**Background**

A university rehabilitation laboratory trains people whose legs are paralysed. It needs a lower-limb walking exoskeleton: a worn frame with powered hips and knees. The wearer balances on two forearm crutches, which belong to the product, and decides when each step is taken. A helper is always near.

**Goals**

- Fit wearers 1.60 to 1.85 m tall and up to 100 kg, with thigh girths of 500 to 650 mm, calf girths of 360 to 500 mm, and ordinary shoes up to EU 44.
- Walk on level floors in steps of up to 450 mm without dragging a toe, stand still, and sit with hips and knees at 90°.
- Give each hip and knee 40 N m continuously, 100 N m at peak, and 150°/s.
- Walk for one hour on a charge.
- Let the wearer call a step, or halt, without letting go of a crutch.
- After a stop, a power failure or a broken transmission, no hip or knee may go limp. Stopping must not depend on software.
- Let one helper seat the wearer afterwards, even with the main battery flat.

**Constraints**

- Carry 1,000 N on the ball of one foot, and 1,000 N on one crutch grip.
- Robot and crutches together: 30 kg at most.
- At most 750 mm wide over the hips at the widest setting, to pass doorways, and at most 180 mm deep behind the wearer's back, to sit in a chair.
- Indoor, dry use, safe from fingers and dust.
- A leg must come off for service without cutting a wire.
- Ten robots a year, from a small prototype workshop that machines and works sheet metal. It has no hard moulding tools, and its two fitters build each robot by hand.

---

**What the brief asks of the structure**

The wearer's weight goes through the soles to the floor, so the frame carries joint torque, not body weight. Three cases size it:

- 100 N m at a hip or knee. On the thigh cuff, 135 mm from the hip, that is 100/0.135 = 741 N. On the shank cuff, 117 mm from the knee, it is 855 N.
- 1,000 N on the ball of the foot, 110 mm ahead of the ankle: 110 N m.
- 1,000 N in the middle of a grip, 77 mm from the crutch tube: 77 N m.

**Four joints, one drive**

1. *One module serves both hips and both knees.* Ten robots need 40 like drives, so one set of jigs pays. The base plate has six stop-pin holes and uses two at a time, which covers hip and knee, left and right.

2. *The motor lies beside the reducer, not in line with it.* The motor gives 0.54 N m at 10 A, and the driver allows 22 A. In line, through the gear's 101:1 alone, the peak would stay under 90 N m. The motor would also start above the brake, 50 mm out, and end at 88 mm. Laid 120 mm down the limb, it drives through a belt from a 20-tooth wheel to one of 24, and the cover ends at 70 mm.
   - Ratio: 101 × 24/20 = 121.
   - Continuous: 0.54 × 121 × 0.72 = 47 N m, which is also the reducer's rating.
   - Peak: 103 N m at 22 A.
   - Speed: 3,700 rpm/121 = 183°/s.

3. *The reducer's crossed roller bearing is the joint bearing.* A size 25 strain wave unit, 110 mm across, sits in a 7075 base plate. No second bearing is needed on the wearer's side.

4. *The brake sits on the reducer's input shaft.* On the motor it would be lost with a broken belt. Here 1.3 N m × 101 = 131 N m holds the joint, more than the drive's peak.

**Fitting one frame to many legs**

5. *The base plates slide on 10 mm thick 7075 bars in 15 mm steps.* Taking thigh and shank as 0.245 and 0.246 of height, the wearers need 392 to 453 mm and 394 to 455 mm. The settings run from 385 to 475 mm and from 370 to 460 mm. Pins in a slot guide the plate, and four M6 screws hold it.

6. *Short thighs cost some knee bend.* The two modules then come close when the knee folds. Settings under 430 mm are barred by a screw until it is moved to the knee, where it ends the bend at 100° instead of 120°.

7. *The waist arms are closed box tube, 76.2 × 19.05 × 3 mm.* The hips twist the pelvis. A flat bar of the same height and metal area would be about 11 times softer in torsion. At 100 N m the tube wall sees 100,000/(2 × 73.2 × 16.05 × 3) = 14 MPa of shear. The arms slide in a channel that the back plate closes, for hips 320 to 460 mm wide. Wedge blocks cant the legs inward by 3°.

**An ankle without a motor**

8. *The ankle is sprung.* Two more drives would add 2.8 kg of motors, reducers and brakes before any plate or housing, and the mass limit leaves about 3.6 kg. A rear spring lifts the toe with about 2.2 N m when upright; a limp foot needs about 1.5. In front, a hardened pin under an M12 screw stops the forward lean, and the wearer stands against it.

9. *A hardened 15 mm pin turns in two lined bushes 21 mm apart.* The ball load puts 1,000 × 110/19 = 5.8 kN on the stop pin. The outer bush then sees an estimated 49 MPa, against 140 allowed.

10. *Sole and heel wall are milled from one piece of 7075.* A wear-steel stirrup carries the sole from its outer side.

**Stopping without letting the wearer fall**

11. *Brakes are set by loss of current.* One contact of the stop button drops the motor relays. The other opens the brakes' only supply in use. A halt button at each thumb opens a closed loop, so a broken cord also halts the robot.

12. *A helper's key frees all four brakes.* It works from the main battery or a reserve: 0.3 Ah/1.2 A = 15 minutes. A 0.15 Ω load across each leg's motor rail then slows the descent.

**Crutches that also command**

13. *One bent 6061 tube runs unbroken through the handle.* A joint at the grip would lie where bending is greatest. The plain 25.4 × 1.4 mm tube sees 77,000/600 = 128 MPa. The height holes are turned 50° off the grip's plane.

**Making**

- Bars, base plates, sole plates, ankle blocks and hip blocks: milled aluminium, since ten sets a year justify no dies.
- Hubs, housings, shafts and pins: turned. The ankle pin is then hardened and ground.
- Cuffs, stirrups, battery straps and flat plates: laser-cut, then bent where needed. Cuff bends have generous radii because 7075 cracks in tight ones.
- Waist arms and upper crutch tubes: bent over a mandrel.
- Drive covers and pack shell: vacuum-formed ABS. The cover's shape is symmetrical, so one tool serves both hands and only the trimming differs.
- Clamps, cable noses, boxes and crutch cuffs: printed from nylon powder, with no tool.
- Belts, pads, straps and filter cloth: cut flat and sewn or glued.
- Bought: motors, reducers, brakes, encoders, belts, bearings, batteries, switches, buckles and ferrules.

**Cables**

- Power and bus run from pack to hip and on to the knee, in loops behind the joints with slack for the full range.
- The leg and crutch cables unplug. Split bushes close the pack's holes after the plugs have passed.
- Each cover is slotted to its rim, so it goes on over a laid cable.

**Assembly and service**

1. Build each drive on its base plate: stop pins, encoder head, reducer with hub and shaft, housing, brake, motor, belt, board.
2. Glue filter cloth over the back plate's vents. Bolt up back plate, beam, waist arms and hip blocks, then fit batteries and boards.
3. Build each leg from hanger to foot and bolt it to its hip block.
4. Lay the cables, fit clamps and covers, and snap in noses and plugs.
5. Add cuffs, harness and crutches, and close the pack.

For service, a leg unplugs and comes off at four M6 screws.

**Check against the brief**

- Height: met by the settings above. Girths: straps are laid out for 450 to 720 mm at the thigh and 320 to 560 mm at the calf; to be tested on wearers.
- Shoes: 116 mm between the walls at the ball, 112 mm inside the strap and 92 mm between the stirrup bosses; to be tested.
- Step: the length is met. With the shortest leg, 755 mm from hip to ankle, 225 mm behind the hip asks 17.3° from the vertical; the hip's 17° and the trunk's 7° forward lean give 24°. Toe clearance: to be tested. Standing still, with the ankles against their lean stops: to be tested.
- Sitting: the angles are met, with 103° at the hip and at least 100° at the knee. The pack reaches 80 mm below the hip axis, about as low as a seat, so its clearance there is to be tested.
- Speed: met by calculation, 183°/s against 150. Continuous torque: 47 N m against 40 by calculation, but the motor's heat under its closed cover is to be tested. Peak torque: not yet shown, since 103 N m against 100 rests on an assumed efficiency of 72%. It needs a bench test and, if it falls short, a higher belt ratio, for which the speed has room.
- One hour: to be tested. The 292 Wh battery allows an average of 292 W.
- Commands by the thumbs: met, by a step key and a halt button on the end of each grip. Stopping and lowering: to be tested. Power failure: a dead battery sets the brakes, but a leg's blown 25 A fuse leaves their supply live, and nothing hard-wired is shown to set them then. A trip on loss of the motor rail has to be worked out. Broken transmission: missed. The brake can hold after a broken belt but not after a broken reducer, and only software or a hand on a button sets it. Each joint needs a second spring-set brake at its output, a light band brake, and a hard-wired trip that sets it when motor and joint fall out of step. One lever must ease off all four slowly, since a broken belt also loses the motor's drag; mass, width and current have to be worked out.
- Foot load: to be tested. The sole is estimated at 190 MPa, against a yield of 503.
- Grip load: to be tested. The upper tube is estimated at 160 MPa at its top hole, against 240.
- Mass: I worked to 22.4 kg. The pieces add up to an estimated 26.4 kg with wire, over my own figure but inside 30 kg; to be weighed. The output brakes must fit in the 3.6 kg left. Disc brakes for 100 N m, at several kilograms each, would not.
- Width: met, about 660 mm over the coils of the crutch cords; the output brakes may add at most 45 mm a side.
- Depth behind the back: met, 154 mm.
- Fingers and dust: missed in part. Covers enclose the drives, and filter cloth inside the pack's 3 mm vents stops the fine dust that they would let in. But on the joints' bare inner side a finger can be caught between link and stop pin. The pins need a guard; leg room must then be checked. Dust can also still enter the drives from that side, through the base plates' unused M6 threads and the 1 mm gap round each hub. At the rear, the cable clamps stand about 2 mm behind the covers' notches. The threads need plugs, and the gap and the notches seals, to be worked out. Cooling through the cloth: to be tested.
- Service without cutting wires: met.

**Weak spots**

- A 100 kg wearer climbing a stair would ask about 146 N m of one knee. Crutches or a handrail must take the part above 100. Since they may not, the controller offers no stair gait.
- At the widest hips, the metal beside the waist arms' screws would see an estimated 215 MPa in a 2 mm wall, about the yield of 6063-T6. With 3 mm the drilled tube gains least when bent in its weaker direction, 25,800/19,550 mm⁴ = 1.32 times, which leaves 215/1.32 = 163 MPa. This is still the first thing to load-test.
- The pelvis winds up by 1.5 to 2° at 100 N m.
- At the narrowest hips and the longest leg settings, the legs pass each other by only about 5 mm at the thigh straps, 2 mm at the calf straps and 13 mm at the feet. Any of these could catch, so narrow hips need blocks and stirrups with less cant, to be worked out.

**What comes next**

The model that follows still lacks the output brakes, the trip for a lost motor rail, the parts with less cant, the pin guards and the drives' plugs and seals; all five steps hold up its release.

1. Size the output brakes with their trip and lever, add the trip for a lost motor rail, then add up mass, width and current again.
2. Load the waist arms.
3. Settle the cant for narrow hips.
4. Shield the pins, and close the drives' inner side and cable notches to dust.
5. Test the pack's cooling through the filter cloth.

design.py (build123d, millimetres) builds the pieces and their assembly, and ends with product, the parts list, where each made piece names the folder of its shop programs. Its other words: bodies: what moves as one, the first standing still; joins: how the copies of a body hold; joints: a tree, each at 0 in the pose drawn; stops: copies that meet at the end of a range; couples: gears, screws, belts and cables; springs: their two ends; order: each copy with the way it comes from, and how far; show: about six seconds of the product at work; carries: the load of its use; yearly: how many are made in a year; spec: the ratings, loads, sizes and flows of such a product; drives: what moves each axis; balances: it walks, flies, swims or balances; harnesses: wires and cables with their ends, holds and runs, cut to length. Part 1 of 4:

FILE: design.py
"""AIDER lower-limb walking exoskeleton: four like drive modules, sprung ankles, a pack and two button crutches."""

from collections import defaultdict
from math import asin, copysign, cos, degrees, pi, radians, sin, tan

from build123d import *


# ---- Skeleton and pose
THIGH, SHANK, ANKLE_HEIGHT = 430, 400, 100
HIP_HALF_WIDTH, CANT = 190, 3
TRUNK_LEAN, KNEE_BEND = 7, 3
SHANK_LEAN = TRUNK_LEAN + KNEE_BEND
HIP_RANGE, KNEE_RANGE, ANKLE_RANGE = (-17, 103), (0, 120), (-15, 20)  # from upright
SIDES = {"right": -1, "left": 1}
WEARER, RATED_TORQUE, PEAK_TORQUE = 1000, 47, 100  # N and N m

# ---- Screws: clearance hole, and counterbore (diameter, depth) for ISO 4762 heads
CLEAR = {3: 3.4, 4: 4.5, 5: 5.5, 6: 6.6}
COUNTERBORE = {3: (6, 3.3), 4: (7.5, 4.3), 5: (9.5, 5.5), 6: (11, 6.5)}
COUNTERSINK = {3: 6.7, 5: 11.2}  # ISO 10642
RIVET_HOLE, LEAD_IN = 4.2, 0.4
CLINCH_HOLE = {3: 4.2, 4: 5.4}  # self-clinching nuts and standoffs

# ---- Drive module: Z is the joint's axis, outward from the base plate's inner face; Y runs up the limb
MODULE_R, MODULE_LENGTH, MODULE_CORNER = 59, 303, 42
BASE_T, BASE_RIM, BASE_FLOOR, REBATE, BASE_WALL, SEAM = 14, 10, 3, 2.6, 5.5, 0.3
POCKET_TOP, POCKET_R, LEDGE_X = -60, 3.5, 44
COVER_TOP, COVER_WALL, COVER_EDGE, COVER_DRAFT = 70, 1.8, 22, 3
PANEL_W, PANEL_SPAN, BADGE_D, RECESS = 66, (-270, -55), 60, 1.2
COVER_SCREWS = [(x, y) for x in (-50, 50) for y in (-52, -250)]
BOSS_W, BOSS_H = 12, 14
LAMP_Y, LAMP_Z, LAMP_D = -66, 25, 8
NOSE_Z, NOSE_D, NOSE_RIM, NOSE_H, NOSE_BORE, NOSE_SLIT = 44, 12, 18, 8, 3.8, 2.6
NOSE_SLOT = 5  # from the rim to the nose, so that the cover goes on over the laid bus cable
NOSE_RING_BORE, BLANK_RING_BORE, RING_RELIEF = 8.4, 9.6, 0.8  # the nose's ring is the stiffer, since the cable works on it
SERVICE_X, SERVICE_Y, SERVICE_D = 27, -215, 6
CLAMP_X, CLAMP_YS, CLAMP_Z, CLAMP_PITCH = 49, (-74, -222), 27, 21
CLAMP_SIZE, CAP_H, CLAMP_BITE, CLAMP_LAND, CLAMP_MOUTH, NOTCH_W, NOTCH_TOP = (10, 28), 6, 0.4, 2, 0.7, 17, 33
POWER_BORE, BUS_BORE = (-3, 7.8), (4.4, 3.8)  # offset in the clamp, and bore of the bush

# Size 25 hat-type strain wave unit, SHD-25-2SH: twelve M4 on each of its bolt circles
REDUCER_D, REDUCER_Z, REDUCER_TOP, REDUCER_PCD, REDUCER_BOLTS = 110, 12, 29, 102, 12
SPLINE_D, SPLINE_Z, SPLINE_PCD, HAT_PILOT, HAT_PILOT_Z = 84, 7, 76, 86, 27.5
WAVE_D, WAVE_BORE, WAVE_Z, WAVE_TOP, WAVE_PCD = 61, 24, 8, 14.3, 30
HUB_D, HUB_BORE, HUB_PILOT, RING_BORE, RING_W = 88, 90, 30, 86, 5
HEAD_SCREWS, HEAD_W, HEAD_H, HEAD_END = [(-4.5, -58), (4.5, -58)], 16, 8, -67
RING_Z = BASE_FLOOR + (HEAD_H - RING_W) / 2  # the code ring is centred on its read head
RING_TOP = RING_Z + RING_W
HOUSING_FACE, HOUSING_TOP, HOUSING_POCKET, BEARING_Z, SEAL_Z = 33, 36, 3, 24, 20.5
SHAFT_D, SHAFT_FLAT, SHAFT_FLANGE_TOP, BEARING_D, BEARING_W = 10, 4, 17, 22, 6  # bearing 6900
BOND_GAP = 0.02  # for retaining compound in the bearing seats
BRAKE_D, BRAKE_TOP, BRAKE_PCD = 56, 50, 50
MOTOR_Y, MOTOR_D, MOTOR_Z, MOTOR_FACE, MOTOR_PCD = -120, 68, 7, 45, 48
MOTOR_PILOT, MOTOR_SHAFT, MOTOR_PLATE_T = 22, 8, 4.76
POSTS = [(x, y) for x in (-36, 36) for y in (-22, 22)]  # about the motor
COMB_X, COMB_SEATS = 47, {"encoder": (17.5, 2.2), "power in": (25, POWER_BORE[1]), "bus in": (34, BUS_BORE[1]), "brake": (41, 1.8)}  # height and bore
# HTD 5M, belt 350 x 9
BELT_PITCH, PITCH_LINE, GROOVE_R, GROOVE_DEPTH, BELT_BACK, BELT_W, BELT_Z = 5, 0.57, 1.6, 2.2, 1.7, 9, 53
REDUCER_TEETH, MOTOR_TEETH, PULLEY_H, PULLEY_FLANGE, PULLEY_Z, SET_SCREW_Z = 24, 20, 12.5, 1.9, 51, 7
KEYS, KEY_L, KEY_Z = {MOTOR_SHAFT: (2, 1.2, 1), SHAFT_D: (3, 1.8, 1.4)}, 10, 57  # DIN 6885: width, depth in the shaft and in the hub
STOP_R, PIN_D, PIN_HOLE, STOP_PIN_L = 51, 6, 5.98, 18
JOINT_BOARD, JOINT_BOARD_Y, BOARD_T, BOARD_INSET = (84, 114), -228, 1.6, 5
ISLAND, ISLAND_Y, ISLAND_TOP = (38, 76), -250, 11
JOINT_SOCKETS = {"power in": ("J1", -20, 40), "power out": ("J2", 20, 40), "motor": ("J3", 0, 22), "hall": ("J4", -20, 51), "encoder": ("J5", 20, 51),
                 "brake": ("J6", -35, 40), "lamp": ("J7", 35, 40), "bus in": ("J8", -8, -46), "bus out": ("J9", 8, -46), "sole": ("J10", 24, -46),
                 "service": ("J11", 30, -31)}

# ---- Links
BAR_W, BAR_T, BAR_TOP, LINK_GAP = 45, 10, -80, 1.5
FLANGE_D, FLANGE_PCD, NECK_R = 84, 52, 10
PADDLE_W, PADDLE_TOP, PADDLE_END, PADDLE_TAPER = 90, -95, -165, 35
SLIDE_Y, SLIDE_STEP, SLIDE_GAUGE = -242.5, 15, 24
BAR_SCREWS = [(x * SLIDE_GAUGE / 2, SLIDE_Y + y * SLIDE_STEP) for x in (-1, 1) for y in (-1.5, 1.5)]
BAR_THREADS = BAR_SCREWS + [(x, y - SLIDE_STEP) for x, y in BAR_SCREWS]  # the lower four serve the longest settings
THIGH_STEPS, SHANK_STEPS = (-3, 3), (-2, 4)  # thigh 385 to 475, shank 370 to 460
# A thigh under 430 brings the two modules together. The knee stop screw, parked on the thigh bar, bars those settings until it is
# moved to the knee's base plate, where its head ends the bend at 100 degrees, with 18 mm or more between the modules.
SHORT_KNEE_END, KNEE_STOP_R, KNEE_STOP_D = 100, 60, 10
KNEE_STOP_PARK = (0, -MODULE_LENGTH - SLIDE_STEP)
GUIDE_PINS, GUIDE_SLOT, GUIDE_DEPTH = [(0, SLIDE_Y + y) for y in (-14, 14)], (36, 6.06), 4.3
PILOT_DEPTH, BAR_POCKET_DEPTH = 2.3, 6
HANGER_W, HANGER_TOP = 52, 160
STOP_FACE_W, STOP_FACE_TOP, STOP_FACE_TAPER = 68.6, 41, 20  # this width puts the hip's stop pins between the reducer's screws

# ---- Pelvis: heights are above the hip axis
WAIST_Z, WAIST_H = 125, 75
HANGER_SCREWS = [(x, WAIST_Z + y) for x in (-16, 16) for y in (-22, 22)]
BLOCK_W, BLOCK_IN, BLOCK_OUT, BLOCK_POCKET_DEPTH = 78, 6, 28, 8
ARM_H, ARM_T, ARM_WALL = 76.2, 19.05, 3  # 3 x 3/4 inch box tube, since the pelvis bears the hips' torque in torsion
ARM_R, ARM_FRONT, ARM_INNER_END, ARM_GAUGE, ARM_PLAY = 67, 46, 32, 56, 0.4
ARM_SCREWS = [(x, y * ARM_GAUGE / 2) for x in (-32.5, 32.5) for y in (-1, 1)]
ARM_ROOT_SCREWS = [(x, y * ARM_GAUGE / 2) for x in (42, 72) for y in (-1, 1)]
ARM_PLUG_GAP, ARM_PLUG_RAIL, ARM_PLUG_BOSS = 0.1, 4, 13  # the gap is for epoxy
BACK_X, BEAM_L, BEAM_WEB, BEAM_FLANGE, BEAM_THREAD = -155, 242, 4, 8.5, 12
BEAM_CHANNEL, BEAM_DEPTH = ARM_H + ARM_PLAY, ARM_T + ARM_PLAY
WIDTH_STEP, WIDTH_STEPS = 10, range(-3, 5)  # hips 320 to 460 wide
BEAM_SCREWS = [(s * x, y) for s in (-1, 1) for x, y in ARM_ROOT_SCREWS]
BEAM_HOLES = sorted({(s * (x + k * WIDTH_STEP), y) for s in (-1, 1) for x, y in ARM_ROOT_SCREWS for k in WIDTH_STEPS})
PLATE_SCREWS = [(s * x, y * (BEAM_CHANNEL + BEAM_FLANGE) / 2) for s in (-1, 1) for x in (24, 48, 96, 114) for y in (-1, 1)]
ARM_Y, ARM_X = HIP_HALF_WIDTH + BLOCK_OUT + ARM_T / 2, BACK_X + BEAM_DEPTH - ARM_T / 2
ARM_PATH = [(ARM_FRONT, ARM_Y), (ARM_X, ARM_Y, ARM_R), (ARM_X, ARM_INNER_END)]

# ---- Pack: X to the wearer's right, Y up, Z rearward from the back plate's front face
PACK, PACK_Y, PACK_CORNER, PLATE_T = (320, 320), 80, 55, 3.04
PACK_DEPTH, PACK_FLANGE, PACK_DRAFT, PACK_EDGE, SHELL_WALL, CLOTH_T = 109.8, 13, 4, 28, 1.9, 1
GUSSET_TOP, CLOTH_LAP, CLOTH_GAP, HEM_L, DARTS, DART_START = 83, 10, 1.1, 196, 3, 12  # darts at each corner
SHELL_SCREWS = [(x, PACK_Y + y) for a in (-154.5, 154.5) for b in (-90, 90) for x, y in ((a, b), (b, a))]
BATTERY, BATTERY_Y, BATTERY_STRAP_X, STRAP_T, STRAP_FOOT = (140, 76, 70), 8, 40, 1.21, 50
RESERVE, RESERVE_AT, RESERVE_FOOT = (48, 34, 26), (-110, -8), 29
POWER_BOARD, POWER_BOARD_AT, LEG_FUSES = (176, 70), (0, 112), {"right": (37, -21.5), "left": (-37, -21.5)}
CONTROL_BOARD, CONTROL_BOARD_AT, STANDOFF_H = (120, 56), (0, 186), 8
POWER_SOCKETS = {"battery": ("J1", 69, -2), "right": ("J2", 62, 24), "left": ("J3", -62, 24), "switch": ("J4", -76, 0), "stop": ("J5", -60, -13),
                 "charge": ("J6", -69, -28), "link": ("J7", -17, 29), "release": ("J8", -76, 12), "reserve": ("J9", -77, -11)}
CONTROL_SOCKETS = {"link": ("J1", -32, -21), "right bus": ("J2", 48, 10), "left bus": ("J3", -48, 10), "right cord": ("J4", 48, -8),
                   "left cord": ("J5", -48, -8)}
STOP_Y, SWITCH_Y, CONTROLS_Z = 45, 95, 42  # on the left wall, by the wearer's hand
RELEASE_AT, RELEASE_DEPTH, JACK_AT = (0, 125), 28, (-70, 95)  # on the back, where only a helper reaches
STOP_D, SWITCH_D, JACK_D, GUARD_T = 22, 20, 12, 1.5
POWER_EXIT, BUS_EXIT, CORD_EXIT = (133, 181), (113, 181), (96, 181)
POWER_BUSH_D, BUS_BUSH_D = 19, 12  # the plugs pass these holes
VENTS, VENT_CLOTH = [(x, y) for x in (-76, 76) for y in (62, 184)], (21, 28)

# ---- Webbing: it folds back through a slot or a ladder lock; leg and foot straps are loop-faced, and close on a hook tape
WEBBING_T, STRAP_W, BELT_WEBBING_W, FOLD, FOLD_R = 2, 38, 50, 8, 2
STRAP_SLOT, HOOK_L, HOOK_T = (44, 6), 60, 2
BUCKLE, BUCKLE_BAR = (70, 58, 14), 18

PAD_T, HARNESS_PLATE, CUSHION_T, SPACER_D, SPACER_H, STUD_PITCH = 5, (140, 48), 15, 14, 13, 120
HARNESS_ZS = (-38, 53, 218)
HARNESS_STUDS = [(x * STUD_PITCH / 2, z) for z in HARNESS_ZS for x in (-1, 1)]
HARNESS_X, SEWN_ON = BACK_X + SPACER_H + PAD_T / 2, (PAD_T + WEBBING_T) / 2
CHEST_Z, CHEST_W, CHEST_END, CHEST_FRONT, CHEST_HALF, CHEST_R = 212, 54, 15, 100, 162, 80
CHEST_PATH = [(CHEST_END, CHEST_HALF), (HARNESS_X, CHEST_HALF, 36), (HARNESS_X, -CHEST_HALF, 36), (CHEST_END, -CHEST_HALF)]
CHEST_WEBBING_PATH = [(CHEST_END - 80, CHEST_HALF + SEWN_ON), (CHEST_FRONT, CHEST_HALF + SEWN_ON, CHEST_R), (CHEST_FRONT, BUCKLE_BAR, FOLD_R),
                      (CHEST_FRONT + FOLD, BUCKLE_BAR, FOLD_R), (CHEST_FRONT + FOLD, CHEST_HALF + 2 * SEWN_ON, CHEST_R),
                      (CHEST_END, CHEST_HALF + 2 * SEWN_ON)]  # girths of 700 to 1300
HIP_PAD_Z, HIP_PAD_W, HIP_PAD_FRONT, HIP_PAD_HALF, HIP_WEBBING_Z, HIP_FRONT = 13, 126, 50, 176, 40, 68
HIP_PAD_PATH = [(HIP_PAD_FRONT, HIP_PAD_HALF), (HARNESS_X, HIP_PAD_HALF, 50), (HARNESS_X, -HIP_PAD_HALF, 50), (HIP_PAD_FRONT, -HIP_PAD_HALF)]
HIP_WEBBING_PATH = [(HIP_PAD_FRONT - 80, HIP_PAD_HALF + SEWN_ON), (HIP_FRONT, HIP_PAD_HALF + SEWN_ON, 16), (HIP_FRONT, BUCKLE_BAR, FOLD_R),
                    (HIP_FRONT + FOLD, BUCKLE_BAR, FOLD_R), (HIP_FRONT + FOLD, HIP_PAD_HALF - 16)]  # girths of 780 to 1260
SHOULDER_Y, SHOULDER_T, SHOULDER_END, SHOULDER_BUCKLE_Z = 96, 5, 110, 150
SHOULDER_X, SHOULDER_TIP_X = HARNESS_X + (PAD_T + SHOULDER_T) / 2, (FOLD - WEBBING_T - SHOULDER_T) / 2
SHOULDER_PATH = [(SHOULDER_X, 188), (SHOULDER_X, 246, 22), (54, 256, 45), (54, 10, 20), (SHOULDER_TIP_X, 10, 20), (SHOULDER_TIP_X, SHOULDER_END)]
SHOULDER_LOOP_PATH = [(FOLD / 2, SHOULDER_END - 75), *[(x * FOLD / 2, SHOULDER_BUCKLE_Z - BUCKLE_BAR, FOLD_R) for x in (1, -1)], (-FOLD / 2, SHOULDER_END - 75)]
SHOULDER_WEBBING_PATH = [(HARNESS_X + SEWN_ON, -45), (HARNESS_X + SEWN_ON, 40, 12), (-60, 40, 24), (-60, 220, 24), (FOLD / 2, 220, 24),
                         *[(x * FOLD / 2, SHOULDER_BUCKLE_Z + BUCKLE_BAR, FOLD_R) for x in (1, -1)],
                         (-FOLD / 2, 212, 16), (-52, 212, 16), (-52, 50)]  # with the padded strap, 700 to 1250 over the shoulder
BACK_PAD, BACK_PAD_Z, BELLY_PAD, BELLY_PAD_Z = (HARNESS_PLATE[0], 300), 92, (146, 98), 188

# ---- Cuffs: X forward, Y inward from the cuff's outer face; their inner ends flare, so that any leg goes in
THIGH_CUFF_T, CUFF_R, THIGH_CUFF_Y, THIGH_CUFF_W, THIGH_CUFF_ROOT_W, THIGH_CUFF_PITCH = 6.35, 39, -135, 60, 78, 28
THIGH_CUFF_PATH = [(-62, THIGH_CUFF_T / 2), (47, THIGH_CUFF_T / 2, CUFF_R), (93, 46 + THIGH_CUFF_T / 2, CUFF_R), (93, 101, CUFF_R), (77, 135)]
THIGH_CUFF_SCREWS = [(x, y * THIGH_CUFF_PITCH / 2) for x in (-23, 23) for y in (-1, 1)]
SHANK_CUFF_T, SHANK_CUFF_Y, SHANK_CUFF_W, SHANK_WINDOW = 4.76, -117, 104, 40
SHANK_CUFF_PATH = [(-48, SHANK_CUFF_T / 2), (72, SHANK_CUFF_T / 2, CUFF_R), (72, 78, CUFF_R), (57, 110)]
SHANK_CUFF_SCREWS = [(x, y) for x in (-12, 12) for y in (-26, 26)]
CUFF_SHIM = (40, 68)  # lets the shank cuff pass the knee flange at the shortest setting
FOAM_T, CARRIER_T, THIGH_BAND_W, CALF_BAND_W = 8, 1.21, 120, 84
RIVET_INSET, RIVET_PITCH, SLOT_BAR = 9, 20, 7

# ---- Ankle and foot
ANKLE_D, ANKLE_CAP, CAP_RECESS, CAP_PCD = 56, (33, 3), 2, 24
ANKLE_BLOCK_W, ANKLE_BLOCK_TOP, ANKLE_BLOCK_T, FORK_W, STIRRUP_Z = 56, 52, 22, 14, 8.5
ANKLE_COVER_T, ANKLE_COVER_SCREWS = 1.52, [(x, y) for x in (-20, 20) for y in (-6, 24)]
ANKLE_SCREWS, ANKLE_DOWELS = [(-6.5, 33), (6.5, 33)], [(0, 21), (0, 46)]
ANKLE_PIN_D, PIN_BORE, PIN_PLAY, PIN_SEAT_D, PIN_PRESS, PIN_COLLAR_D, PIN_ROOT_R = 15, 8, 0.03, 16, 0.05, 22, 0.5
BUSH_D, BUSH_L, BUSH_FLANGE, ANKLE_SHIM = 17, 9, (23, 1), (21, 0.5)  # flanged bush ISO 3547 and shim DIN 988
SPRING_X, SPRING_SEAT, PLUG_D, PLUG_H, PLUG_THREAD, PLUG_PITCH, EYE_R = 19, -7, 12, 12, 18, 1.75, 12.5
SPRING_D, SPRING_BORE, SPRING_WIRE, SPRING_COILS, SPRING_FREE = 10, 10.4, 1.8, 15, 53  # 13 N/mm: 2.2 N m upright, where a limp foot takes 1.5
SPRING_CHANNELS = [(x, STIRRUP_Z) for x in (-SPRING_X, SPRING_X)]  # the spring takes the rear one, the stop pin the front one
SPRING_FITTED, LEAN_PIN_L = ANKLE_BLOCK_TOP - PLUG_H - SPRING_SEAT, ANKLE_BLOCK_TOP - PLUG_H
TOE_DOWN, TOE_UP = SHANK_LEAN - ANKLE_RANGE[0], ANKLE_RANGE[1] - SHANK_LEAN
WING, WING_LAND, LOBE_R = 24, 4, 16
FORK_ROOF = WING * sin(radians(TOE_DOWN)) + SPRING_SEAT * cos(radians(TOE_DOWN))
LOBE_LIFT = SPRING_X * sin(radians(TOE_UP)) + LOBE_R * (1 - cos(radians(TOE_UP)))
STIRRUP_W, STIRRUP_T, STIRRUP_KNEE, STIRRUP_LEG, STIRRUP_FILLET = 24, 7.94, 42, 49, 6
STIRRUP_PATH = [(-12, 0), (-STIRRUP_KNEE, 0, 32), (-STIRRUP_KNEE - STIRRUP_LEG * cos(radians(CANT)), STIRRUP_LEG * sin(radians(CANT)))]
STIRRUP_PAD, STIRRUP_SCREWS = (52, 30), [(x, z) for x in (-18, 18) for z in (17, 31)]
FOOT_W, HEEL_X, TOE_X, WALL_END, WALL_END_R, WALL_FOOT_R, HEEL_R = 108, -68, 190, 112, 6, 14, 41
BALL_W, FLARE = 122, (32, 52)  # 116 between the walls at the ball, for shoes to EU 44
TREAD_T, SOLE_T, WALL_T, WALL_H, INSOLE_T = 2, 5, 3, 32, 3
WALL_BOSS, WALL_ROOT_R = (50, 8), 2.286
SOLE_TOP = TREAD_T + SOLE_T
FOOT_STRAP_X, FOOT_STRAP_Z, FOOT_STRAP_TOP = 82, 30, 64
SOLE_SENSORS, SENSOR_D, SENSOR_T, FILM_W, FILM_T, PUCK_D = [(-25, 0), (110, -24), (110, 24)], 19, 0.5, 6, 0.3, 12
TAIL_SLOT, POT, LEAD_Z = (12, 5.5), (6, 10, 14), 17  # the film leaves through the heel wall, and its lead is potted outside it
LEAD_GUARD, GUARD_LUG_T, GUARD_SCREWS = (8.5, 26, 31), 5, [(-8, 28), (8, 28)]

# ---- Crutch: Z up the main tube, grip toward X
OUTER_TUBE, INNER_TUBE = (25.4, 1.4), (22.225, 1.2)  # 1 and 7/8 inch tube
FERRULE_D, FERRULE_H, FERRULE_FLOOR = 40, 52, 12
CRUTCH_BEND_Z, CRUTCH_BEND, CRUTCH_BEND_R, GRIP_Z, GRIP_START, GRIP_END = 952, 17, 115, 922, 26, 128
SLEEVE_D, SLEEVE_BORE, SLEEVE_SPAN, CORE_D, CORE_BORE, LUG_W, HANDLE_RIVET = 31, 25.6, (-12, 40), 22, 17, 10, 14
LOWER_TUBE, UPPER_TUBE_START, FOREARM_END, CUFF_TUBE = (FERRULE_FLOOR, 590), 465, 148, (58, 233)
BUTTON_D, BUTTON_HOLE = 6, 6.2
HOLE_TURN, FOREARM_HOLE_TURN = 50, 90  # the holes lie off the grip's plane, where the tube is stressed most
UPPER_HOLES, FOREARM_HOLES = [500 + 25 * k for k in range(12)], [73 + 25 * k for k in range(3)]
BUTTON_SEATS = UPPER_HOLES[0], UPPER_HOLES[2]  # with the button in its second seat the grip rises to 972
CUFF_D, CUFF_X, CUFF_Z, CUFF_H, CUFF_BEVEL, CUFF_SOCKET, CUFF_SOCKET_D, CUFF_RIVET_Z = 92, 55.5, 228, 44, 20, 196, 29, 212
BOX, BOX_WALL, BOX_OFFSET, BOX_DROP, BOX_POST_H = (38, 118, 20), 2, 27.5, 12, 5.6
BOX_SCREWS = [(0, -34), (0, -8)]
LID_SCREWS = [(x, y) for x in (-14, 14) for y in (-54, 54)]
CRUTCH_BOARD, BUTTONS, CORD_SOCKET_D, CORD_SOCKET_TOP = (28, 96), [-32, -16, 16, 32], 8, 12
GRIP_HEAD, GRIP_HEAD_L, GRIP_HEAD_WALL, GRIP_SPIGOT = 34, 21, 3, 14  # holds the two thumb buttons
HALT_D, HALT_DROP, HALT_DEPTH, STEP_D, STEP_DEPTH = 12, 4, 14, 8, 8
GRIP_WIRE_HOLE, GRIP_SOCKET, BOARD_NOTCH = 6.5, ("J2", -9, -24), (-CRUTCH_BOARD[0] / 2, -5)
CABLE_D, COIL_R, COIL_PITCH, COIL_TURNS = 3.9, 9, 4.4, 22.5
COIL_AT, COIL_SLOPE = (36, -108, COVER_TOP + 13), 39  # the cord hangs across the thigh cover
CRUTCH_POSE = {"right": ((443, -462), 132, 18.1, 0), "left": ((464, 268), 191, 15.6, 50)}
CRUTCH_ASIDE, CRUTCH_AWAY = 200, {"right": -50, "left": 65}

# ---- Nets of each signal plug, from pin 1 on
PINS = {"hall": "+5V GND HALL1 HALL2 HALL3 ENC_A ENC_B", "encoder": "+3V3 GND CS SCK MISO MOSI", "brake": "VB BRAKE", "lamp": "+5V LAMP",
        "bus": "CANH CANL ENABLE FREE", "sole": "+3V3 HEEL BALL1 BALL5", "service": "SWCLK SWDIO GND RESET +3V3", "cord": "+3V3 KEYS GND HALT",
        "grip": "+3V3 STEP +3V3 HALT",
        "switch": "KEY_IN KEY", "stop": "KEY COIL ARMED ENABLE", "release": "KEY_FUSED KEY_IN RESERVE FREE", "charge": "GND CHARGE",
        "link": "+5V GND RELAY RUN ENABLE V_PACK FREE", "reserve": "GND CELLS"}

LOW = (Align.CENTER, Align.CENTER, Align.MIN)


# ======== Sketches and features that several pieces share

def level(z):
    return Plane.XY.offset(z)


def bolt_circle(d, count, start=0):
    return [(d / 2 * cos(radians(start + 360 * k / count)), d / 2 * sin(radians(start + 360 * k / count))) for k in range(count)]


def shifted(points, dx=0, dy=0):
    return [(x + dx, y + dy) for x, y in points]


def cord_nets(hand):
    """On the controller each crutch has its own two inputs."""
    return PINS["cord"].replace("KEYS", f"KEYS_{hand.upper()}").replace("HALT", f"HALT_{hand.upper()}")


def board_holes(size, at=(0, 0)):
    return [(at[0] + x * (size[0] / 2 - BOARD_INSET), at[1] + y * (size[1] / 2 - BOARD_INSET)) for x in (-1, 1) for y in (-1, 1)]


def stop_pins(joint, front):
    """Where the upper link's edges arrive at the two ends of the joint's range."""
    width, (rear, fore) = (STOP_FACE_W, HIP_RANGE) if joint == "hip" else (BAR_W, (-KNEE_RANGE[1], -KNEE_RANGE[0]))
    half = degrees(asin((width + PIN_D) / 2 / STOP_R))
    return [(round(front * STOP_R * sin(radians(a)), 2), round(STOP_R * cos(radians(a)), 2)) for a in (rear - half, fore + half)]


REDUCER_SCREWS, SPLINE_SCREWS = (bolt_circle(d, REDUCER_BOLTS, 180 / REDUCER_BOLTS) for d in (REDUCER_PCD, SPLINE_PCD))
WAVE_SCREWS, BRAKE_SCREWS = bolt_circle(WAVE_PCD, 4, 45), bolt_circle(BRAKE_PCD, 3, 90)
MOTOR_SCREWS, FLANGE_SCREWS, CAP_SCREWS = bolt_circle(MOTOR_PCD, 4, 45), bolt_circle(FLANGE_PCD, 6, 90), bolt_circle(CAP_PCD, 4, 45)
STOP_HOLES = sorted({p for joint in ("hip", "knee") for front in (-1, 1) for p in stop_pins(joint, front)})
KNEE_STOP_ANGLE = radians(SHORT_KNEE_END) + asin((BAR_W + KNEE_STOP_D) / 2 / KNEE_STOP_R)
KNEE_STOP_THREADS = [(side * KNEE_STOP_R * sin(KNEE_STOP_ANGLE), KNEE_STOP_R * cos(KNEE_STOP_ANGLE)) for side in (-1, 1)]
CRUTCH_BOARD_HOLES = [(0, y * (CRUTCH_BOARD[1] / 2 - BOARD_INSET)) for y in (-1, 1)]
POWER_BOARD_HOLES = board_holes(POWER_BOARD) + [(0, y * (POWER_BOARD[1] / 2 - BOARD_INSET)) for y in (-1, 1)]


def holes(points, d, z0, z1, plane=Plane.XY):
    """Round holes in the open part, between two heights over a plane."""
    with Locations(plane.offset(z0)), Locations(*points):
        Cylinder(d / 2, z1 - z0, align=LOW, mode=Mode.SUBTRACT)


def sunk_holes(points, size, z0, z1):
    """Clearance holes for cap screws, counterbored from z0."""
    holes(points, CLEAR[size], z0, z1)
    holes(points, COUNTERBORE[size][0], z0, z0 + COUNTERBORE[size][1])


def flush_holes(points, size, depth, face):
    """Clearance holes, countersunk from a face."""
    with Locations(face), Locations(*points):
        CounterSinkHole(CLEAR[size] / 2, COUNTERSINK[size] / 2, depth, 90)


def half_section(points):
    """The section of a round piece, from (diameter, z) corners."""
    with BuildSketch(Plane.XZ) as section:
        Polygon(*[(d / 2, z) for d, z in points], align=None)
    return section.sketch


def ring_section(bore, d, z0, z1):
    return half_section([(bore, z0), (d, z0), (d, z1), (bore, z1)])


def corners(sketch):
    """The vertices at which a sketch's outline kinks."""
    ends = [(edge @ t, edge % t) for edge in sketch.edges() for t in (0, 1)]
    ways = lambda v: [way for at, way in ends if (at - Vector(v)).length < 1e-4]
    return [v for v in sketch.vertices() if abs(ways(v)[0].dot(ways(v)[1])) < 0.999]


def legs(path, t):
    """The straight stretches (start, end) of a strip that is bent along a centre line."""
    points = [Vector(p[0], p[1]) for p in path]
    ways = [(b - a).normalized() for a, b in zip(points, points[1:])]
    setback = [0, *[(p[2] + t / 2) * tan(radians(u.get_angle(v) / 2)) for p, u, v in zip(path[1:], ways, ways[1:])], 0]
    return [(points[k] + way * setback[k], points[k + 1] - way * setback[k + 1]) for k, way in enumerate(ways)]


def left_of(a, b):
    return Vector(0, 0, 1).cross(b - a).normalized()


def strip(path, t, plane=Plane.XY):
    """The edge-on section of a bent strip."""
    straight = legs(path, t)
    sides = [[(a + left_of(a, b) * off, b + left_of(a, b) * off) for a, b in straight] for off in (t / 2, -t / 2)]
    with BuildSketch(plane) as section:
        with BuildLine():
            for side in sides:
                for a, b in side:
                    Line(a, b)
                for (a, b), (c, _) in zip(side, side[1:]):
                    TangentArc(b, c, tangent=b - a)
            Line(sides[0][0][0], sides[1][0][0])
            Line(sides[0][-1][1], sides[1][-1][1])
        make_face()
    return section.sketch


def leg_plane(path, t, leg, part=0.5, along=0):
    """The middle plane of one straight stretch: X along the strip, Z to its left."""
    a, b = legs(path, t)[leg]
    return Plane(a + (b - a) * part + (b - a).normalized() * along, x_dir=b - a, z_dir=left_of(a, b))


def beside(path, t, layer):
    """The centre line of a layer that lines a strip on its left, inside its bends."""
    normals, off = [left_of(a, b) for a, b in legs(path, t)], (t + layer) / 2
    mitres = [(u + v) * (off / (1 + u.dot(v))) for u, v in zip(normals[:1] + normals, normals + normals[-1:])]
    return [(p[0] + m.X, p[1] + m.Y, *[r - layer for r in p[2:]]) for p, m in zip(path, mitres)]


def stretch(path, t, first, last, lead, tail):
    """Part of a centre line, from lead before the end of one straight to tail after the start of a later one."""
    start, end = leg_plane(path, t, first, 1, -lead).origin, leg_plane(path, t, last, 0, tail).origin
    return [(start.X, start.Y), *path[first + 1:last + 1], (end.X, end.Y)]


def end_corners(part, path, t):
    """The four short edges at the two ends of a strip."""
    at_end = lambda c: any(abs(c.X - p[0]) + abs(c.Y - p[1]) < 0.01 for p in (path[0], path[-1]))
    return [e for e in part.edges() if abs(e.length - t) < 0.01 and at_end(e.center())]


def module_outline(inset=0, z=0):
    r = MODULE_R - inset
    with BuildSketch(level(z)) as outline:
        with BuildLine():
            FilletPolyline((-r, 0), (-r, inset - MODULE_LENGTH), (r, inset - MODULE_LENGTH), (r, 0), radius=MODULE_CORNER - inset)
            ThreePointArc((r, 0), (0, r), (-r, 0))
        make_face()
    return outline.sketch


def pack_outline(z=0):
    with BuildSketch(level(z)) as outline, Locations((0, PACK_Y)):
        RectangleRounded(*PACK, PACK_CORNER)
    return outline.sketch


def sole_outline(inset=0):
    edge = [(HEEL_X, FOOT_W / 2), (FLARE[0], FOOT_W / 2), (FLARE[1], BALL_W / 2), (TOE_X, BALL_W / 2)]
    with BuildSketch() as outline:
        Polygon(*[(x, -y) for x, y in edge], *edge[::-1], align=None)
        fillet([v for v in outline.vertices() if v.X in FLARE], 30)
        fillet(outline.vertices().group_by(Axis.X)[0], HEEL_R)
        fillet(outline.vertices().group_by(Axis.X)[-1], BALL_W / 2 - 2)
        if inset:
            offset(amount=-inset)
    return outline.sketch


def dome(outline, inset, z0, z1, draft, edge):
    """A drafted block with a rounded top edge: one face of a formed shell."""
    with BuildPart() as block:
        extrude(outline(inset, z0), z1 - z0, taper=draft)
        fillet(block.edges().group_by(Axis.Z)[-1], edge)
    return block.part


def cover_dome(wall=0, drop=0):
    """One face of the cover, with its long sunk panel and the round seat of the badge."""
    grow, (low, high) = wall * tan(radians(22.5)), PANEL_SPAN
    with BuildPart() as block:
        add(dome(module_outline, wall - drop * tan(radians(COVER_DRAFT)), BASE_RIM - drop, COVER_TOP - wall, COVER_DRAFT, COVER_EDGE - wall))
        with BuildSketch(level(COVER_TOP - wall)) as sunk:
            with Locations((0, (low + high) / 2)):
                Rectangle(PANEL_W + 2 * grow, high - low + 2 * grow)
            fillet(sunk.vertices().group_by(Axis.Y)[0], 20 + grow)
            fillet(sunk.vertices().group_by(Axis.Y)[-1], 8 + grow)
            Circle(BADGE_D / 2 + grow)
        extrude(amount=-RECESS, taper=45, mode=Mode.SUBTRACT)
    return block.part


def pack_inset(z, wall=0):
    """How far a face of the shell's wall stands in from the rim, at a height."""
    return PACK_FLANGE + wall / cos(radians(PACK_DRAFT)) + (z - PLATE_T) * tan(radians(PACK_DRAFT))


def pack_walls(wall, z0, z1):
    with BuildPart() as block:
        with BuildSketch(level(z0)), Locations((0, PACK_Y)):
            Rectangle(*[size - 2 * pack_inset(z0, wall) for size in PACK])
        extrude(amount=z1 - z0, taper=PACK_DRAFT)
        fillet(block.edges().group_by(Axis.Z)[1], PACK_CORNER - PACK_FLANGE - wall)
    return block.part


def pack_dome(wall=0, drop=0):
    with BuildPart() as block:
        add(pack_walls(wall, PLATE_T - drop, PACK_DEPTH - wall))
        fillet(block.edges().group_by(Axis.Z)[-1], PACK_EDGE - wall)
    return block.part


def cover_side(z):
    """The cover's outer half width at a height."""
    return MODULE_R - (z - BASE_RIM) * tan(radians(COVER_DRAFT))


LAMP_X, NOSE_Y = cover_side(LAMP_Z - 5.5) + 0.25, cover_side(NOSE_Z - NOSE_RIM / 2) + 0.25  # their rims bear on the sloping wall


# ======== Drive module

def base_pocket():
    with BuildSketch(level(BASE_FLOOR)) as pocket:
        add(module_outline(BASE_WALL))
        with Locations((0, POCKET_TOP)):
            Rectangle(2 * MODULE_R, 3 * MODULE_R, align=(Align.CENTER, Align.MIN), mode=Mode.SUBTRACT)
        for y, length in ((-72, 52), (-232, 50)):  # ledges for clamps and cover bosses
            with Locations((-MODULE_R, y), (MODULE_R, y)):
                Rectangle(2 * (MODULE_R - LEDGE_X), length, mode=Mode.SUBTRACT)
        for points, width in ((shifted(POSTS, dy=MOTOR_Y), 13), (board_holes(JOINT_BOARD, (0, JOINT_BOARD_Y)), 7.5)):
            for x, y in points:
                drop = 20 if y < MODULE_CORNER - MODULE_LENGTH else 0  # each lug stands square to its wall
                SlotCenterPoint((x + copysign(20, x), y - drop), (x, y), width, mode=Mode.SUBTRACT)
        with Locations((0, POCKET_TOP)):  # channel for the encoder head
            Rectangle(HEAD_W + 2, 50)
        with Locations((0, ISLAND_Y)):
            Rectangle(*ISLAND, mode=Mode.SUBTRACT)
        fillet(corners(pocket.sketch_local), POCKET_R)
    return pocket.sketch


def make_base_plate():
    with BuildPart() as plate:
        extrude(module_outline(), BASE_RIM - SEAM)
        extrude(module_outline(REBATE), BASE_T)
        extrude(base_pocket(), BASE_T, dir=(0, 0, 1), mode=Mode.SUBTRACT)
        with BuildSketch(level(ISLAND_TOP)), Locations((0, ISLAND_Y)):
            Rectangle(*ISLAND)
        extrude(amount=BASE_T, mode=Mode.SUBTRACT)
        holes([(0, 0)], HUB_BORE, 0, BASE_T)
        holes([(0, 0)], REDUCER_D, REDUCER_Z, BASE_T)
        holes(REDUCER_SCREWS, 4, 0, BASE_T)
        holes(STOP_HOLES + GUIDE_PINS, PIN_HOLE, 0, BASE_T)
        holes(shifted(POSTS, dy=MOTOR_Y), 5, 0, BASE_T)
        holes(BAR_THREADS + KNEE_STOP_THREADS, 6, 0, BASE_T)
        holes(HEAD_SCREWS + clamp_screws(-1) + clamp_screws(1) + board_holes(JOINT_BOARD, (0, JOINT_BOARD_Y)), 3, 0, BASE_T)
        sunk_holes(COVER_SCREWS, 3, 0, BASE_T)
    return plate.part


def clamp_screws(front):
    return [(-front * CLAMP_X, y + k * CLAMP_PITCH / 2) for y in CLAMP_YS for k in (-1, 1)]


HUB_OUTSIDE = [(HUB_PILOT - 1, -3.5), (HUB_PILOT - 0.04, -3), (HUB_PILOT - 0.04, -LINK_GAP), (HUB_D - 0.8, -LINK_GAP), (HUB_D, LEAD_IN - LINK_GAP),
               (HUB_D, RING_Z)]
HUB_RING_SEAT = [(RING_BORE - 0.6, RING_TOP), (RING_BORE, RING_TOP - 0.3), (RING_BORE, RING_Z)]
HUB_INSIDE = [(SPLINE_D + 0.6, RING_TOP), (SPLINE_D, RING_TOP - 0.3), (SPLINE_D, SPLINE_Z), (38, SPLINE_Z), (38, 1.5)]


def make_output_hub():
    with BuildPart() as hub:
        revolve(half_section([(0, HUB_OUTSIDE[0][1]), *HUB_OUTSIDE, *HUB_RING_SEAT[::-1], *HUB_INSIDE, (0, HUB_INSIDE[-1][1])]), Axis.Z)
        sunk_holes(SPLINE_SCREWS, 4, -LINK_GAP, SPLINE_Z)
        holes(FLANGE_SCREWS, 6, -LINK_GAP, SPLINE_Z)
    return hub.part


HOUSING_OUTSIDE = [(31, SEAL_Z - 1), (32, SEAL_Z - 0.5), (32, HAT_PILOT_Z), (HAT_PILOT - 0.8, HAT_PILOT_Z), (HAT_PILOT - 0.04, HAT_PILOT_Z + LEAD_IN),
                   (HAT_PILOT - 0.04, REDUCER_TOP), (REDUCER_D, REDUCER_TOP)]
HOUSING_BACK = [(59, HOUSING_TOP), (60, HOUSING_TOP - 0.5), (60, HOUSING_FACE), (REDUCER_D - 0.6, HOUSING_FACE), (REDUCER_D, HOUSING_FACE - 0.3)]
HOUSING_INSIDE = [(BEARING_D + 0.8, HOUSING_TOP), (BEARING_D + BOND_GAP, HOUSING_TOP - LEAD_IN), (BEARING_D + BOND_GAP, BEARING_Z),
                  (19.6, BEARING_Z), (19, BEARING_Z - 0.5), (19, SEAL_Z), (15, SEAL_Z), (15, SEAL_Z - 1)]


def housing_pocket():
    with BuildSketch(level(HAT_PILOT_Z)) as pocket:
        Circle(HAT_PILOT / 2 - 3)
        Circle(17, mode=Mode.SUBTRACT)
        for x, y in BRAKE_SCREWS:  # ribs, for the brake's threads
            SlotCenterPoint((x / 2, y / 2), (x, y), 8, mode=Mode.SUBTRACT)
        fillet(corners(pocket.sketch_local), 4.5)
    return pocket.sketch


def make_input_housing():
    with BuildPart() as housing:
        revolve(half_section(HOUSING_OUTSIDE + HOUSING_BACK[::-1] + HOUSING_INSIDE), Axis.Z)
        extrude(housing_pocket(), HOUSING_POCKET, dir=(0, 0, 1), mode=Mode.SUBTRACT)
        holes(REDUCER_SCREWS, CLEAR[4], REDUCER_TOP, HOUSING_FACE)
        holes(BRAKE_SCREWS, 3, HAT_PILOT_Z, HOUSING_TOP)
    return housing.part


SHAFT_TOP, SHAFT_FLAT_Z = PULLEY_Z + PULLEY_H, HOUSING_TOP + 5
SHAFT_STEM = [(SHAFT_D - 1, SHAFT_TOP), (SHAFT_D - BOND_GAP, SHAFT_TOP - 0.5), (SHAFT_D - BOND_GAP, BEARING_Z), (11.6, BEARING_Z),
              (12, BEARING_Z - LEAD_IN), (12, SHAFT_FLANGE_TOP), (36.4, SHAFT_FLANGE_TOP), (37, SHAFT_FLANGE_TOP - 0.3)]
SHAFT_SPIGOT = [(WAVE_BORE - 1, WAVE_TOP - 3), (WAVE_BORE - 0.03, WAVE_TOP - 2.5), (WAVE_BORE - 0.03, WAVE_TOP), (37, WAVE_TOP)]


def key_floor(shaft):
    return shaft / 2 - KEYS[shaft][1]


def key_outline(shaft):
    with BuildSketch(Plane.YZ.offset(key_floor(shaft))) as outline, Locations((0, KEY_Z)):
        SlotOverall(KEY_L, KEYS[shaft][0], rotation=90)
    return outline.sketch


def parallel_key(shaft):
    with BuildPart() as key:
        extrude(key_outline(shaft), KEYS[shaft][0])
    return key.part


def make_input_shaft():
    with BuildPart() as shaft:
        revolve(half_section([(0, WAVE_TOP - 3), *SHAFT_SPIGOT, *SHAFT_STEM[::-1], (0, SHAFT_TOP)]), Axis.Z)
        with BuildSketch(level(SHAFT_FLAT_Z)), Locations((-SHAFT_FLAT - SHAFT_D / 2, 0)):  # the flat drives the brake's hub
            Rectangle(SHAFT_D, SHAFT_D)
        extrude(amount=SHAFT_TOP, mode=Mode.SUBTRACT)
        extrude(key_outline(SHAFT_D), SHAFT_D, mode=Mode.SUBTRACT)
        holes(WAVE_SCREWS, CLEAR[3], WAVE_TOP, SHAFT_FLANGE_TOP)
    return shaft.part


def pulley_d(teeth):
    return teeth * BELT_PITCH / pi - 2 * PITCH_LINE


def pulley_outside(teeth):
    return [(pulley_d(teeth), PULLEY_H), (pulley_d(teeth), PULLEY_FLANGE), (round(pulley_d(teeth)) + 5, PULLEY_FLANGE), (round(pulley_d(teeth)) + 5, 0)]


def pulley(teeth, shaft):
    """The key carries the torque; the set screw on its back and retaining compound in the bore keep it from rocking."""
    bore, (key, _, keyway) = shaft + BOND_GAP, KEYS[shaft]
    with BuildPart() as wheel:
        revolve(half_section([(bore, 0), *pulley_outside(teeth)[::-1], (bore, PULLEY_H)]), Axis.Z)
        with BuildSketch(level(PULLEY_FLANGE)), PolarLocations(pulley_d(teeth) / 2, teeth):
            SlotOverall(2 * GROOVE_DEPTH, 2 * GROOVE_R)
        extrude(amount=PULLEY_H, mode=Mode.SUBTRACT)
        Box(shaft / 2 + keyway, key, PULLEY_H, align=(Align.MIN, Align.CENTER, Align.MIN), mode=Mode.SUBTRACT)
        holes([(0, SET_SCREW_Z)], 3, 0, pulley_d(teeth), Plane.YZ)
    return wheel.part


def make_reducer_pulley():
    return pulley(REDUCER_TEETH, SHAFT_D)


def make_motor_pulley():
    return pulley(MOTOR_TEETH, MOTOR_SHAFT)


def make_motor_plate():
    with BuildPart() as plate:
        with BuildSketch() as outline:
            RectangleRounded(88, 60, 6)
            for pitch, count, notch in (((88, 0), (2, 1), (44, 24)), ((0, 60), (1, 2), (52, 12))):
                with GridLocations(*pitch, *count):
                    SlotOverall(*notch, mode=Mode.SUBTRACT)
            fillet(corners(outline.sketch_local), 2)
            Circle(MOTOR_PILOT / 2 + 0.15, mode=Mode.SUBTRACT)
            with Locations(*POSTS):  # the slots tension the belt
                SlotCenterToCenter(4, CLEAR[5], rotation=90, mode=Mode.SUBTRACT)
        extrude(amount=MOTOR_PLATE_T)
        holes(MOTOR_SCREWS, CLEAR[4], 0, MOTOR_PLATE_T)
    return plate.part


POST_D, POST_H = 10, MOTOR_FACE - BASE_T


def make_motor_post():
    with BuildPart() as post:
        revolve(ring_section(CLEAR[5], POST_D, 0, POST_H), Axis.Z)
    return post.part


def make_cable_comb():
    """Slides over two motor posts; the leads snap into its two fins."""
    post_x, post_y = POSTS[-1]
    with BuildPart() as comb:
        with BuildSketch(level(BASE_T)):
            with Locations(*POSTS[2:]):
                Circle(POST_D / 2 + 1.7)
                Rectangle(COMB_X + 5.5 - post_x, 4, align=(Align.MIN, Align.CENTER))
            with Locations((post_x + 3, 0)):
                Rectangle(1.6, 2 * post_y)
        extrude(amount=POST_H - 0.2)
        holes(POSTS[2:], POST_D + 0.3, BASE_T, MOTOR_FACE)
        with BuildSketch(Plane.XZ):
            for z, d in COMB_SEATS.values():
                with Locations((COMB_X, z)):
                    Circle(d / 2)
                    Rectangle(6, min(0.7 * d, 4), align=(Align.MIN, Align.CENTER))
        extrude(amount=2 * post_y, both=True, mode=Mode.SUBTRACT)
    return comb.part


def cover_notches():
    with BuildSketch(Plane.YZ) as notches, Locations(*[(y, BASE_RIM) for y in CLAMP_YS]):
        RectangleRounded(NOTCH_W, 2 * (NOTCH_TOP - BASE_RIM), 4)
    return notches.sketch


def nose_slot():
    with BuildSketch(Plane.XZ) as slot, Locations((0, NOSE_Z)):
        SlotOverall(NOSE_Z, NOSE_SLOT, rotation=90, align=(Align.MAX, Align.CENTER))
    return slot.sketch


def make_right_cover():
    with BuildPart() as cover:
        add(cover_dome())
        add(cover_dome(COVER_WALL, 1), mode=Mode.SUBTRACT)
        extrude(cover_notches(), -MODULE_R - 1, mode=Mode.SUBTRACT)
        holes([(LAMP_Y, LAMP_Z)], LAMP_D, 0, MODULE_R + 1, Plane.YZ)
        holes([(0, NOSE_Z)], NOSE_D, -MODULE_R - 1, 0, Plane.XZ)
        extrude(nose_slot(), -MODULE_R - 1, mode=Mode.SUBTRACT)
        holes([(SERVICE_X, SERVICE_Y)], SERVICE_D, BASE_T, COVER_TOP)
    return cover.part


def make_left_cover():
    with BuildPart() as cover:
        mirror(make_right_cover(), Plane.YZ)
    return cover.part


def make_cover_boss():
    wall = lambda z: cover_side(BASE_T + z) - COVER_WALL - COVER_SCREWS[-1][0]
    with BuildPart() as boss:
        with BuildSketch(Plane.XZ):
            Polygon((-5, 0), (wall(0), 0), (wall(BOSS_H), BOSS_H), (0, BOSS_H), (-5, BOSS_H - 5), align=None)
        extrude(amount=BOSS_W / 2, both=True)
        holes([(0, 0)], 4, 0, 7)
    return boss.part


def slot_tongue():
    """Fills the cover's slot flush, from the nose down to the rim."""
    face = [(z - NOSE_Z, cover_side(z) - NOSE_Y) for z in (BASE_RIM, NOSE_Z - NOSE_D / 2 + 1)]
    with BuildPart() as tongue:
        with BuildSketch(Plane.XZ):
            Polygon(*[(x, z - COVER_WALL) for x, z in face], *face[::-1], align=None)
        extrude(amount=NOSE_SLOT / 2 - 0.15, both=True)
    return tongue.part


def free_barb(bore):
    """Leaves of the open part's barb a split ring that hangs on the head at one side only, so that it springs."""
    holes([(0, 0)], bore, -6, 0)
    with Locations((-NOSE_D / 4, 0)):
        Box(NOSE_D, NOSE_RIM, RING_RELIEF, align=(Align.MIN, Align.CENTER, Align.MAX), mode=Mode.SUBTRACT)

def make_cable_nose():
    """Clips over the bus cable once the cover is on, and snaps into the cover's hole."""
    with BuildPart() as nose:
        revolve(half_section([(NOSE_BORE, -6), *barb(NOSE_D), (NOSE_RIM, 0), (NOSE_RIM, 1), (8, NOSE_H), (NOSE_BORE, NOSE_H)]), Axis.Z)
        with BuildSketch():
            Rectangle(NOSE_RIM, NOSE_SLIT, align=(Align.MIN, Align.CENTER))
        extrude(amount=NOSE_H, both=True, mode=Mode.SUBTRACT)
        free_barb(NOSE_RING_BORE)
        add(slot_tongue())
    return nose.part


def make_blanking_plug():
    with BuildPart() as plug:
        add(turned((0, -6), *barb(NOSE_D), (NOSE_RIM, 0), (NOSE_RIM - 2, 1.2), (0, 1.8)))
        Box(NOSE_D, NOSE_SLIT, 6, align=(Align.MIN, Align.CENTER, Align.MAX), mode=Mode.SUBTRACT)
        free_barb(BLANK_RING_BORE)
        add(slot_tongue())
    return plug.part


def clamp_bore(d):
    """Grips the cable on a short land, and opens toward both ends, so that it bends over no edge."""
    half = [(d - CLAMP_BITE, CLAMP_LAND / 2), (d + CLAMP_BITE, CLAMP_LAND), (d + CLAMP_MOUTH, CLAMP_SIZE[0] / 2), (0, CLAMP_SIZE[0] / 2)]
    return turned(*half, *[(across, -z) for across, z in half[::-1]])


def clamp_half(z0, z1):
    with BuildPart() as half:
        with BuildSketch(level(z0)):
            RectangleRounded(*CLAMP_SIZE, 2)
        extrude(amount=z1 - z0)
        holes([(0, k * CLAMP_PITCH / 2) for k in (-1, 1)], CLEAR[3], z0, z1)
        for y, d in (POWER_BORE, BUS_BORE):
            with Locations(Plane.YZ * Pos(y, 0)):
                add(clamp_bore(d), mode=Mode.SUBTRACT)
    return half.part


def make_clamp_saddle():
    return clamp_half(BASE_T - CLAMP_Z, 0)


def make_clamp_cap():
    return clamp_half(0, CAP_H)


def board(size, points):
    with BuildPart() as laminate:
        with BuildSketch():
            RectangleRounded(*size, 3)
        extrude(amount=BOARD_T)
        holes(points, 3.2, 0, BOARD_T)
    return laminate.part


def make_joint_board():
    return board(JOINT_BOARD, board_holes(JOINT_BOARD))


def make_power_board():
    with BuildPart() as laminate:
        add(board(POWER_BOARD, POWER_BOARD_HOLES))
        holes(LEG_FUSES.values(), 2.4, 0, BOARD_T)  # for the pegs of the fuse holders
    return laminate.part


def make_controller_board():
    return board(CONTROL_BOARD, board_holes(CONTROL_BOARD))


def make_crutch_board():
    with BuildPart() as laminate:
        add(board(CRUTCH_BOARD, CRUTCH_BOARD_HOLES))
        holes([BOARD_NOTCH], 8, 0, BOARD_T)  # the grip's wires come up here
    return laminate.part


# ---- Bought units of the module

ROLLER_TRACK = [(0, 15), (7, 18.5), (0, 22)]
HUB_SEAL, HAT_SEAL = (66, 1), (90, 1.5)


def make_flexspline():
    """The hat, with the outer ring of the crossed roller bearing."""
    bore = SPLINE_D + 0.1
    with BuildPart() as hat:
        revolve(half_section([(bore, REDUCER_Z), (REDUCER_D - 0.04, REDUCER_Z), (REDUCER_D - 0.04, REDUCER_TOP), (HAT_PILOT, REDUCER_TOP), (HAT_PILOT, 26.7),
                              (WAVE_D + 0.1, 26.7), (WAVE_D + 0.1, WAVE_Z), (63, WAVE_Z), (63, 26), (bore, 26), *[(bore + d, z) for d, z in ROLLER_TRACK[::-1]]]), Axis.Z)
        revolve(ring_section(HAT_SEAL[0] - 0.5, HAT_SEAL[0] + 3.5, REDUCER_TOP - 1.15, REDUCER_TOP), Axis.Z, mode=Mode.SUBTRACT)
        holes(REDUCER_SCREWS, CLEAR[4], REDUCER_Z, REDUCER_TOP)
    return hat.part


def make_circular_spline():
    """The output, with the inner ring of the crossed roller bearing."""
    with BuildPart() as ring:
        revolve(half_section([(63.2, SPLINE_Z), (SPLINE_D - 0.04, SPLINE_Z), *[(SPLINE_D - 0.04 + d, z) for d, z in ROLLER_TRACK], (SPLINE_D - 0.04, 25),
                              (66, 25), (66, 15), (63.2, 15)]), Axis.Z)
        revolve(ring_section(HUB_SEAL[0] - 0.4, HUB_SEAL[0] + 2.4, SPLINE_Z, SPLINE_Z + 0.77), Axis.Z, mode=Mode.SUBTRACT)
        holes(SPLINE_SCREWS, 4, SPLINE_Z, SPLINE_Z + 9)
    return ring.part


def make_wave_generator():
    with BuildPart() as cam:
        revolve(ring_section(WAVE_BORE, WAVE_D, WAVE_Z, WAVE_TOP), Axis.Z)
        revolve(ring_section(48, 57, WAVE_TOP - 1, WAVE_TOP), Axis.Z, mode=Mode.SUBTRACT)
        holes(WAVE_SCREWS, 3, WAVE_Z, WAVE_TOP)
    return cam.part


def make_motor_stator():
    with BuildPart() as case:
        revolve(half_section([(0, MOTOR_Z), (MOTOR_D - 4, MOTOR_Z), (MOTOR_D, MOTOR_Z + 2), (MOTOR_D, MOTOR_FACE), (MOTOR_PILOT, MOTOR_FACE),
                              (MOTOR_PILOT, MOTOR_FACE + 2), (MOTOR_SHAFT + 0.06, MOTOR_FACE + 2), (MOTOR_SHAFT + 0.06, 17), (51, 17), (51, 36),
                              (63, 36), (63, MOTOR_Z + 3), (0, MOTOR_Z + 3)]), Axis.Z)
        holes(MOTOR_SCREWS, 4, MOTOR_FACE - 7, MOTOR_FACE)
    return case.part


def make_motor_rotor():
    with BuildPart() as rotor:
        revolve(half_section([(0, MOTOR_Z + 3.1), (14, MOTOR_Z + 3.1), (14, 12), (60, 12), (60, 34), (52, 34), (52, 15), (14, 15), (14, 16.9),
                              (MOTOR_SHAFT, 16.9), (MOTOR_SHAFT, SHAFT_TOP - 0.5), (MOTOR_SHAFT - 1, SHAFT_TOP), (0, SHAFT_TOP)]), Axis.Z)
        extrude(key_outline(MOTOR_SHAFT), MOTOR_SHAFT, mode=Mode.SUBTRACT)
    return rotor.part


def make_brake_magnet():
    with BuildPart() as magnet:
        revolve(ring_section(19, BRAKE_D, HOUSING_TOP, BRAKE_TOP), Axis.Z)
        holes([(0, 0)], 44, BRAKE_TOP - 4.1, BRAKE_TOP - 1.9)
        holes(BRAKE_SCREWS, CLEAR[3], HOUSING_TOP, BRAKE_TOP)
    return magnet.part


def make_brake_disc():
    with BuildPart() as disc:
        revolve(ring_section(SHAFT_D + 0.02, 13.6, HOUSING_TOP, PULLEY_Z), Axis.Z)
        revolve(ring_section(13, 42, BRAKE_TOP - 4, BRAKE_TOP - 2), Axis.Z)
        with BuildSketch(level(PULLEY_Z)), Locations((-SHAFT_FLAT - 0.02, 0)):
            Rectangle(1.5, 6.4, align=(Align.MAX, Align.CENTER))
        extrude(amount=-9)
    return disc.part


def belt_outline(grow):
    large, small = pulley_d(REDUCER_TEETH) / 2 + grow, pulley_d(MOTOR_TEETH) / 2 + grow
    slant = asin((large - small) / MOTOR_Y)
    return [(r * cos(slant), y + r * sin(slant)) for r, y in ((large, 0), (small, MOTOR_Y))], large, small


def make_belt():
    with BuildPart() as belt:
        with BuildSketch(level(BELT_Z)):
            for grow, mode in ((BELT_BACK, Mode.ADD), (0, Mode.SUBTRACT)):
                ((x0, y0), (x1, y1)), large, small = belt_outline(grow)
                with BuildLine():
                    ThreePointArc((x0, y0), (0, large), (-x0, y0))
                    Line((-x0, y0), (-x1, y1))
                    ThreePointArc((-x1, y1), (0, MOTOR_Y - small), (x1, y1))
                    Line((x1, y1), (x0, y0))
                make_face(mode=mode)
            count = round(-MOTOR_Y / BELT_PITCH)  # teeth on the free spans only
            with Locations(*[(s * (x0 + (x1 - x0) * k / count), y0 + (y1 - y0) * k / count) for s in (-1, 1) for k in range(2, count - 1)]):
                Circle(GROOVE_R - 0.1)
        extrude(amount=BELT_W, dir=(0, 0, 1))
    return belt.part


def plain_ring(bore, d, z0, z1):
    with BuildPart() as ring:
        revolve(ring_section(bore, d, z0, z1), Axis.Z)
    return ring.part


def o_ring(bore, cord):
    with BuildPart() as ring:
        Torus((bore + cord) / 2, cord / 2)
    return ring.part


def make_encoder_head():
    with BuildPart() as head:
        with BuildSketch(level(BASE_FLOOR)), Locations((0, HEAD_END)):
            RectangleRounded(HEAD_W, -HEAD_END - HUB_BORE / 2 + 0.2, 2, align=(Align.CENTER, Align.MIN))
        extrude(amount=HEAD_H)
        holes(HEAD_SCREWS, CLEAR[3], BASE_FLOOR, BASE_T)
    return head.part


def pad(length, width, t, corner):
    with BuildPart() as sheet:
        with BuildSketch():
            RectangleRounded(length, width, corner)
        extrude(amount=t)
    return sheet.part


def barb(hole):
    """The shank of a fitting that snaps into the cover's wall."""
    return [(hole - 0.5, -6), (hole + 0.7, -3.2), (hole - 0.1, -3.2), (hole - 0.1, 0)]


def make_lamp():
    with BuildPart() as lamp:
        revolve(half_section([(0, -14), (LAMP_D - 0.5, -14), *barb(LAMP_D), (11, 0), (11, 1), (8, 2.5), (4, 3.2), (0, 3.2)]), Axis.Z)
    return lamp.part


# ======== Links

def flange_holes(y):
    sunk_holes(shifted(FLANGE_SCREWS, dy=y), 6, -BAR_T, 0)
    holes([(0, y)], HUB_PILOT, -PILOT_DEPTH, 0)
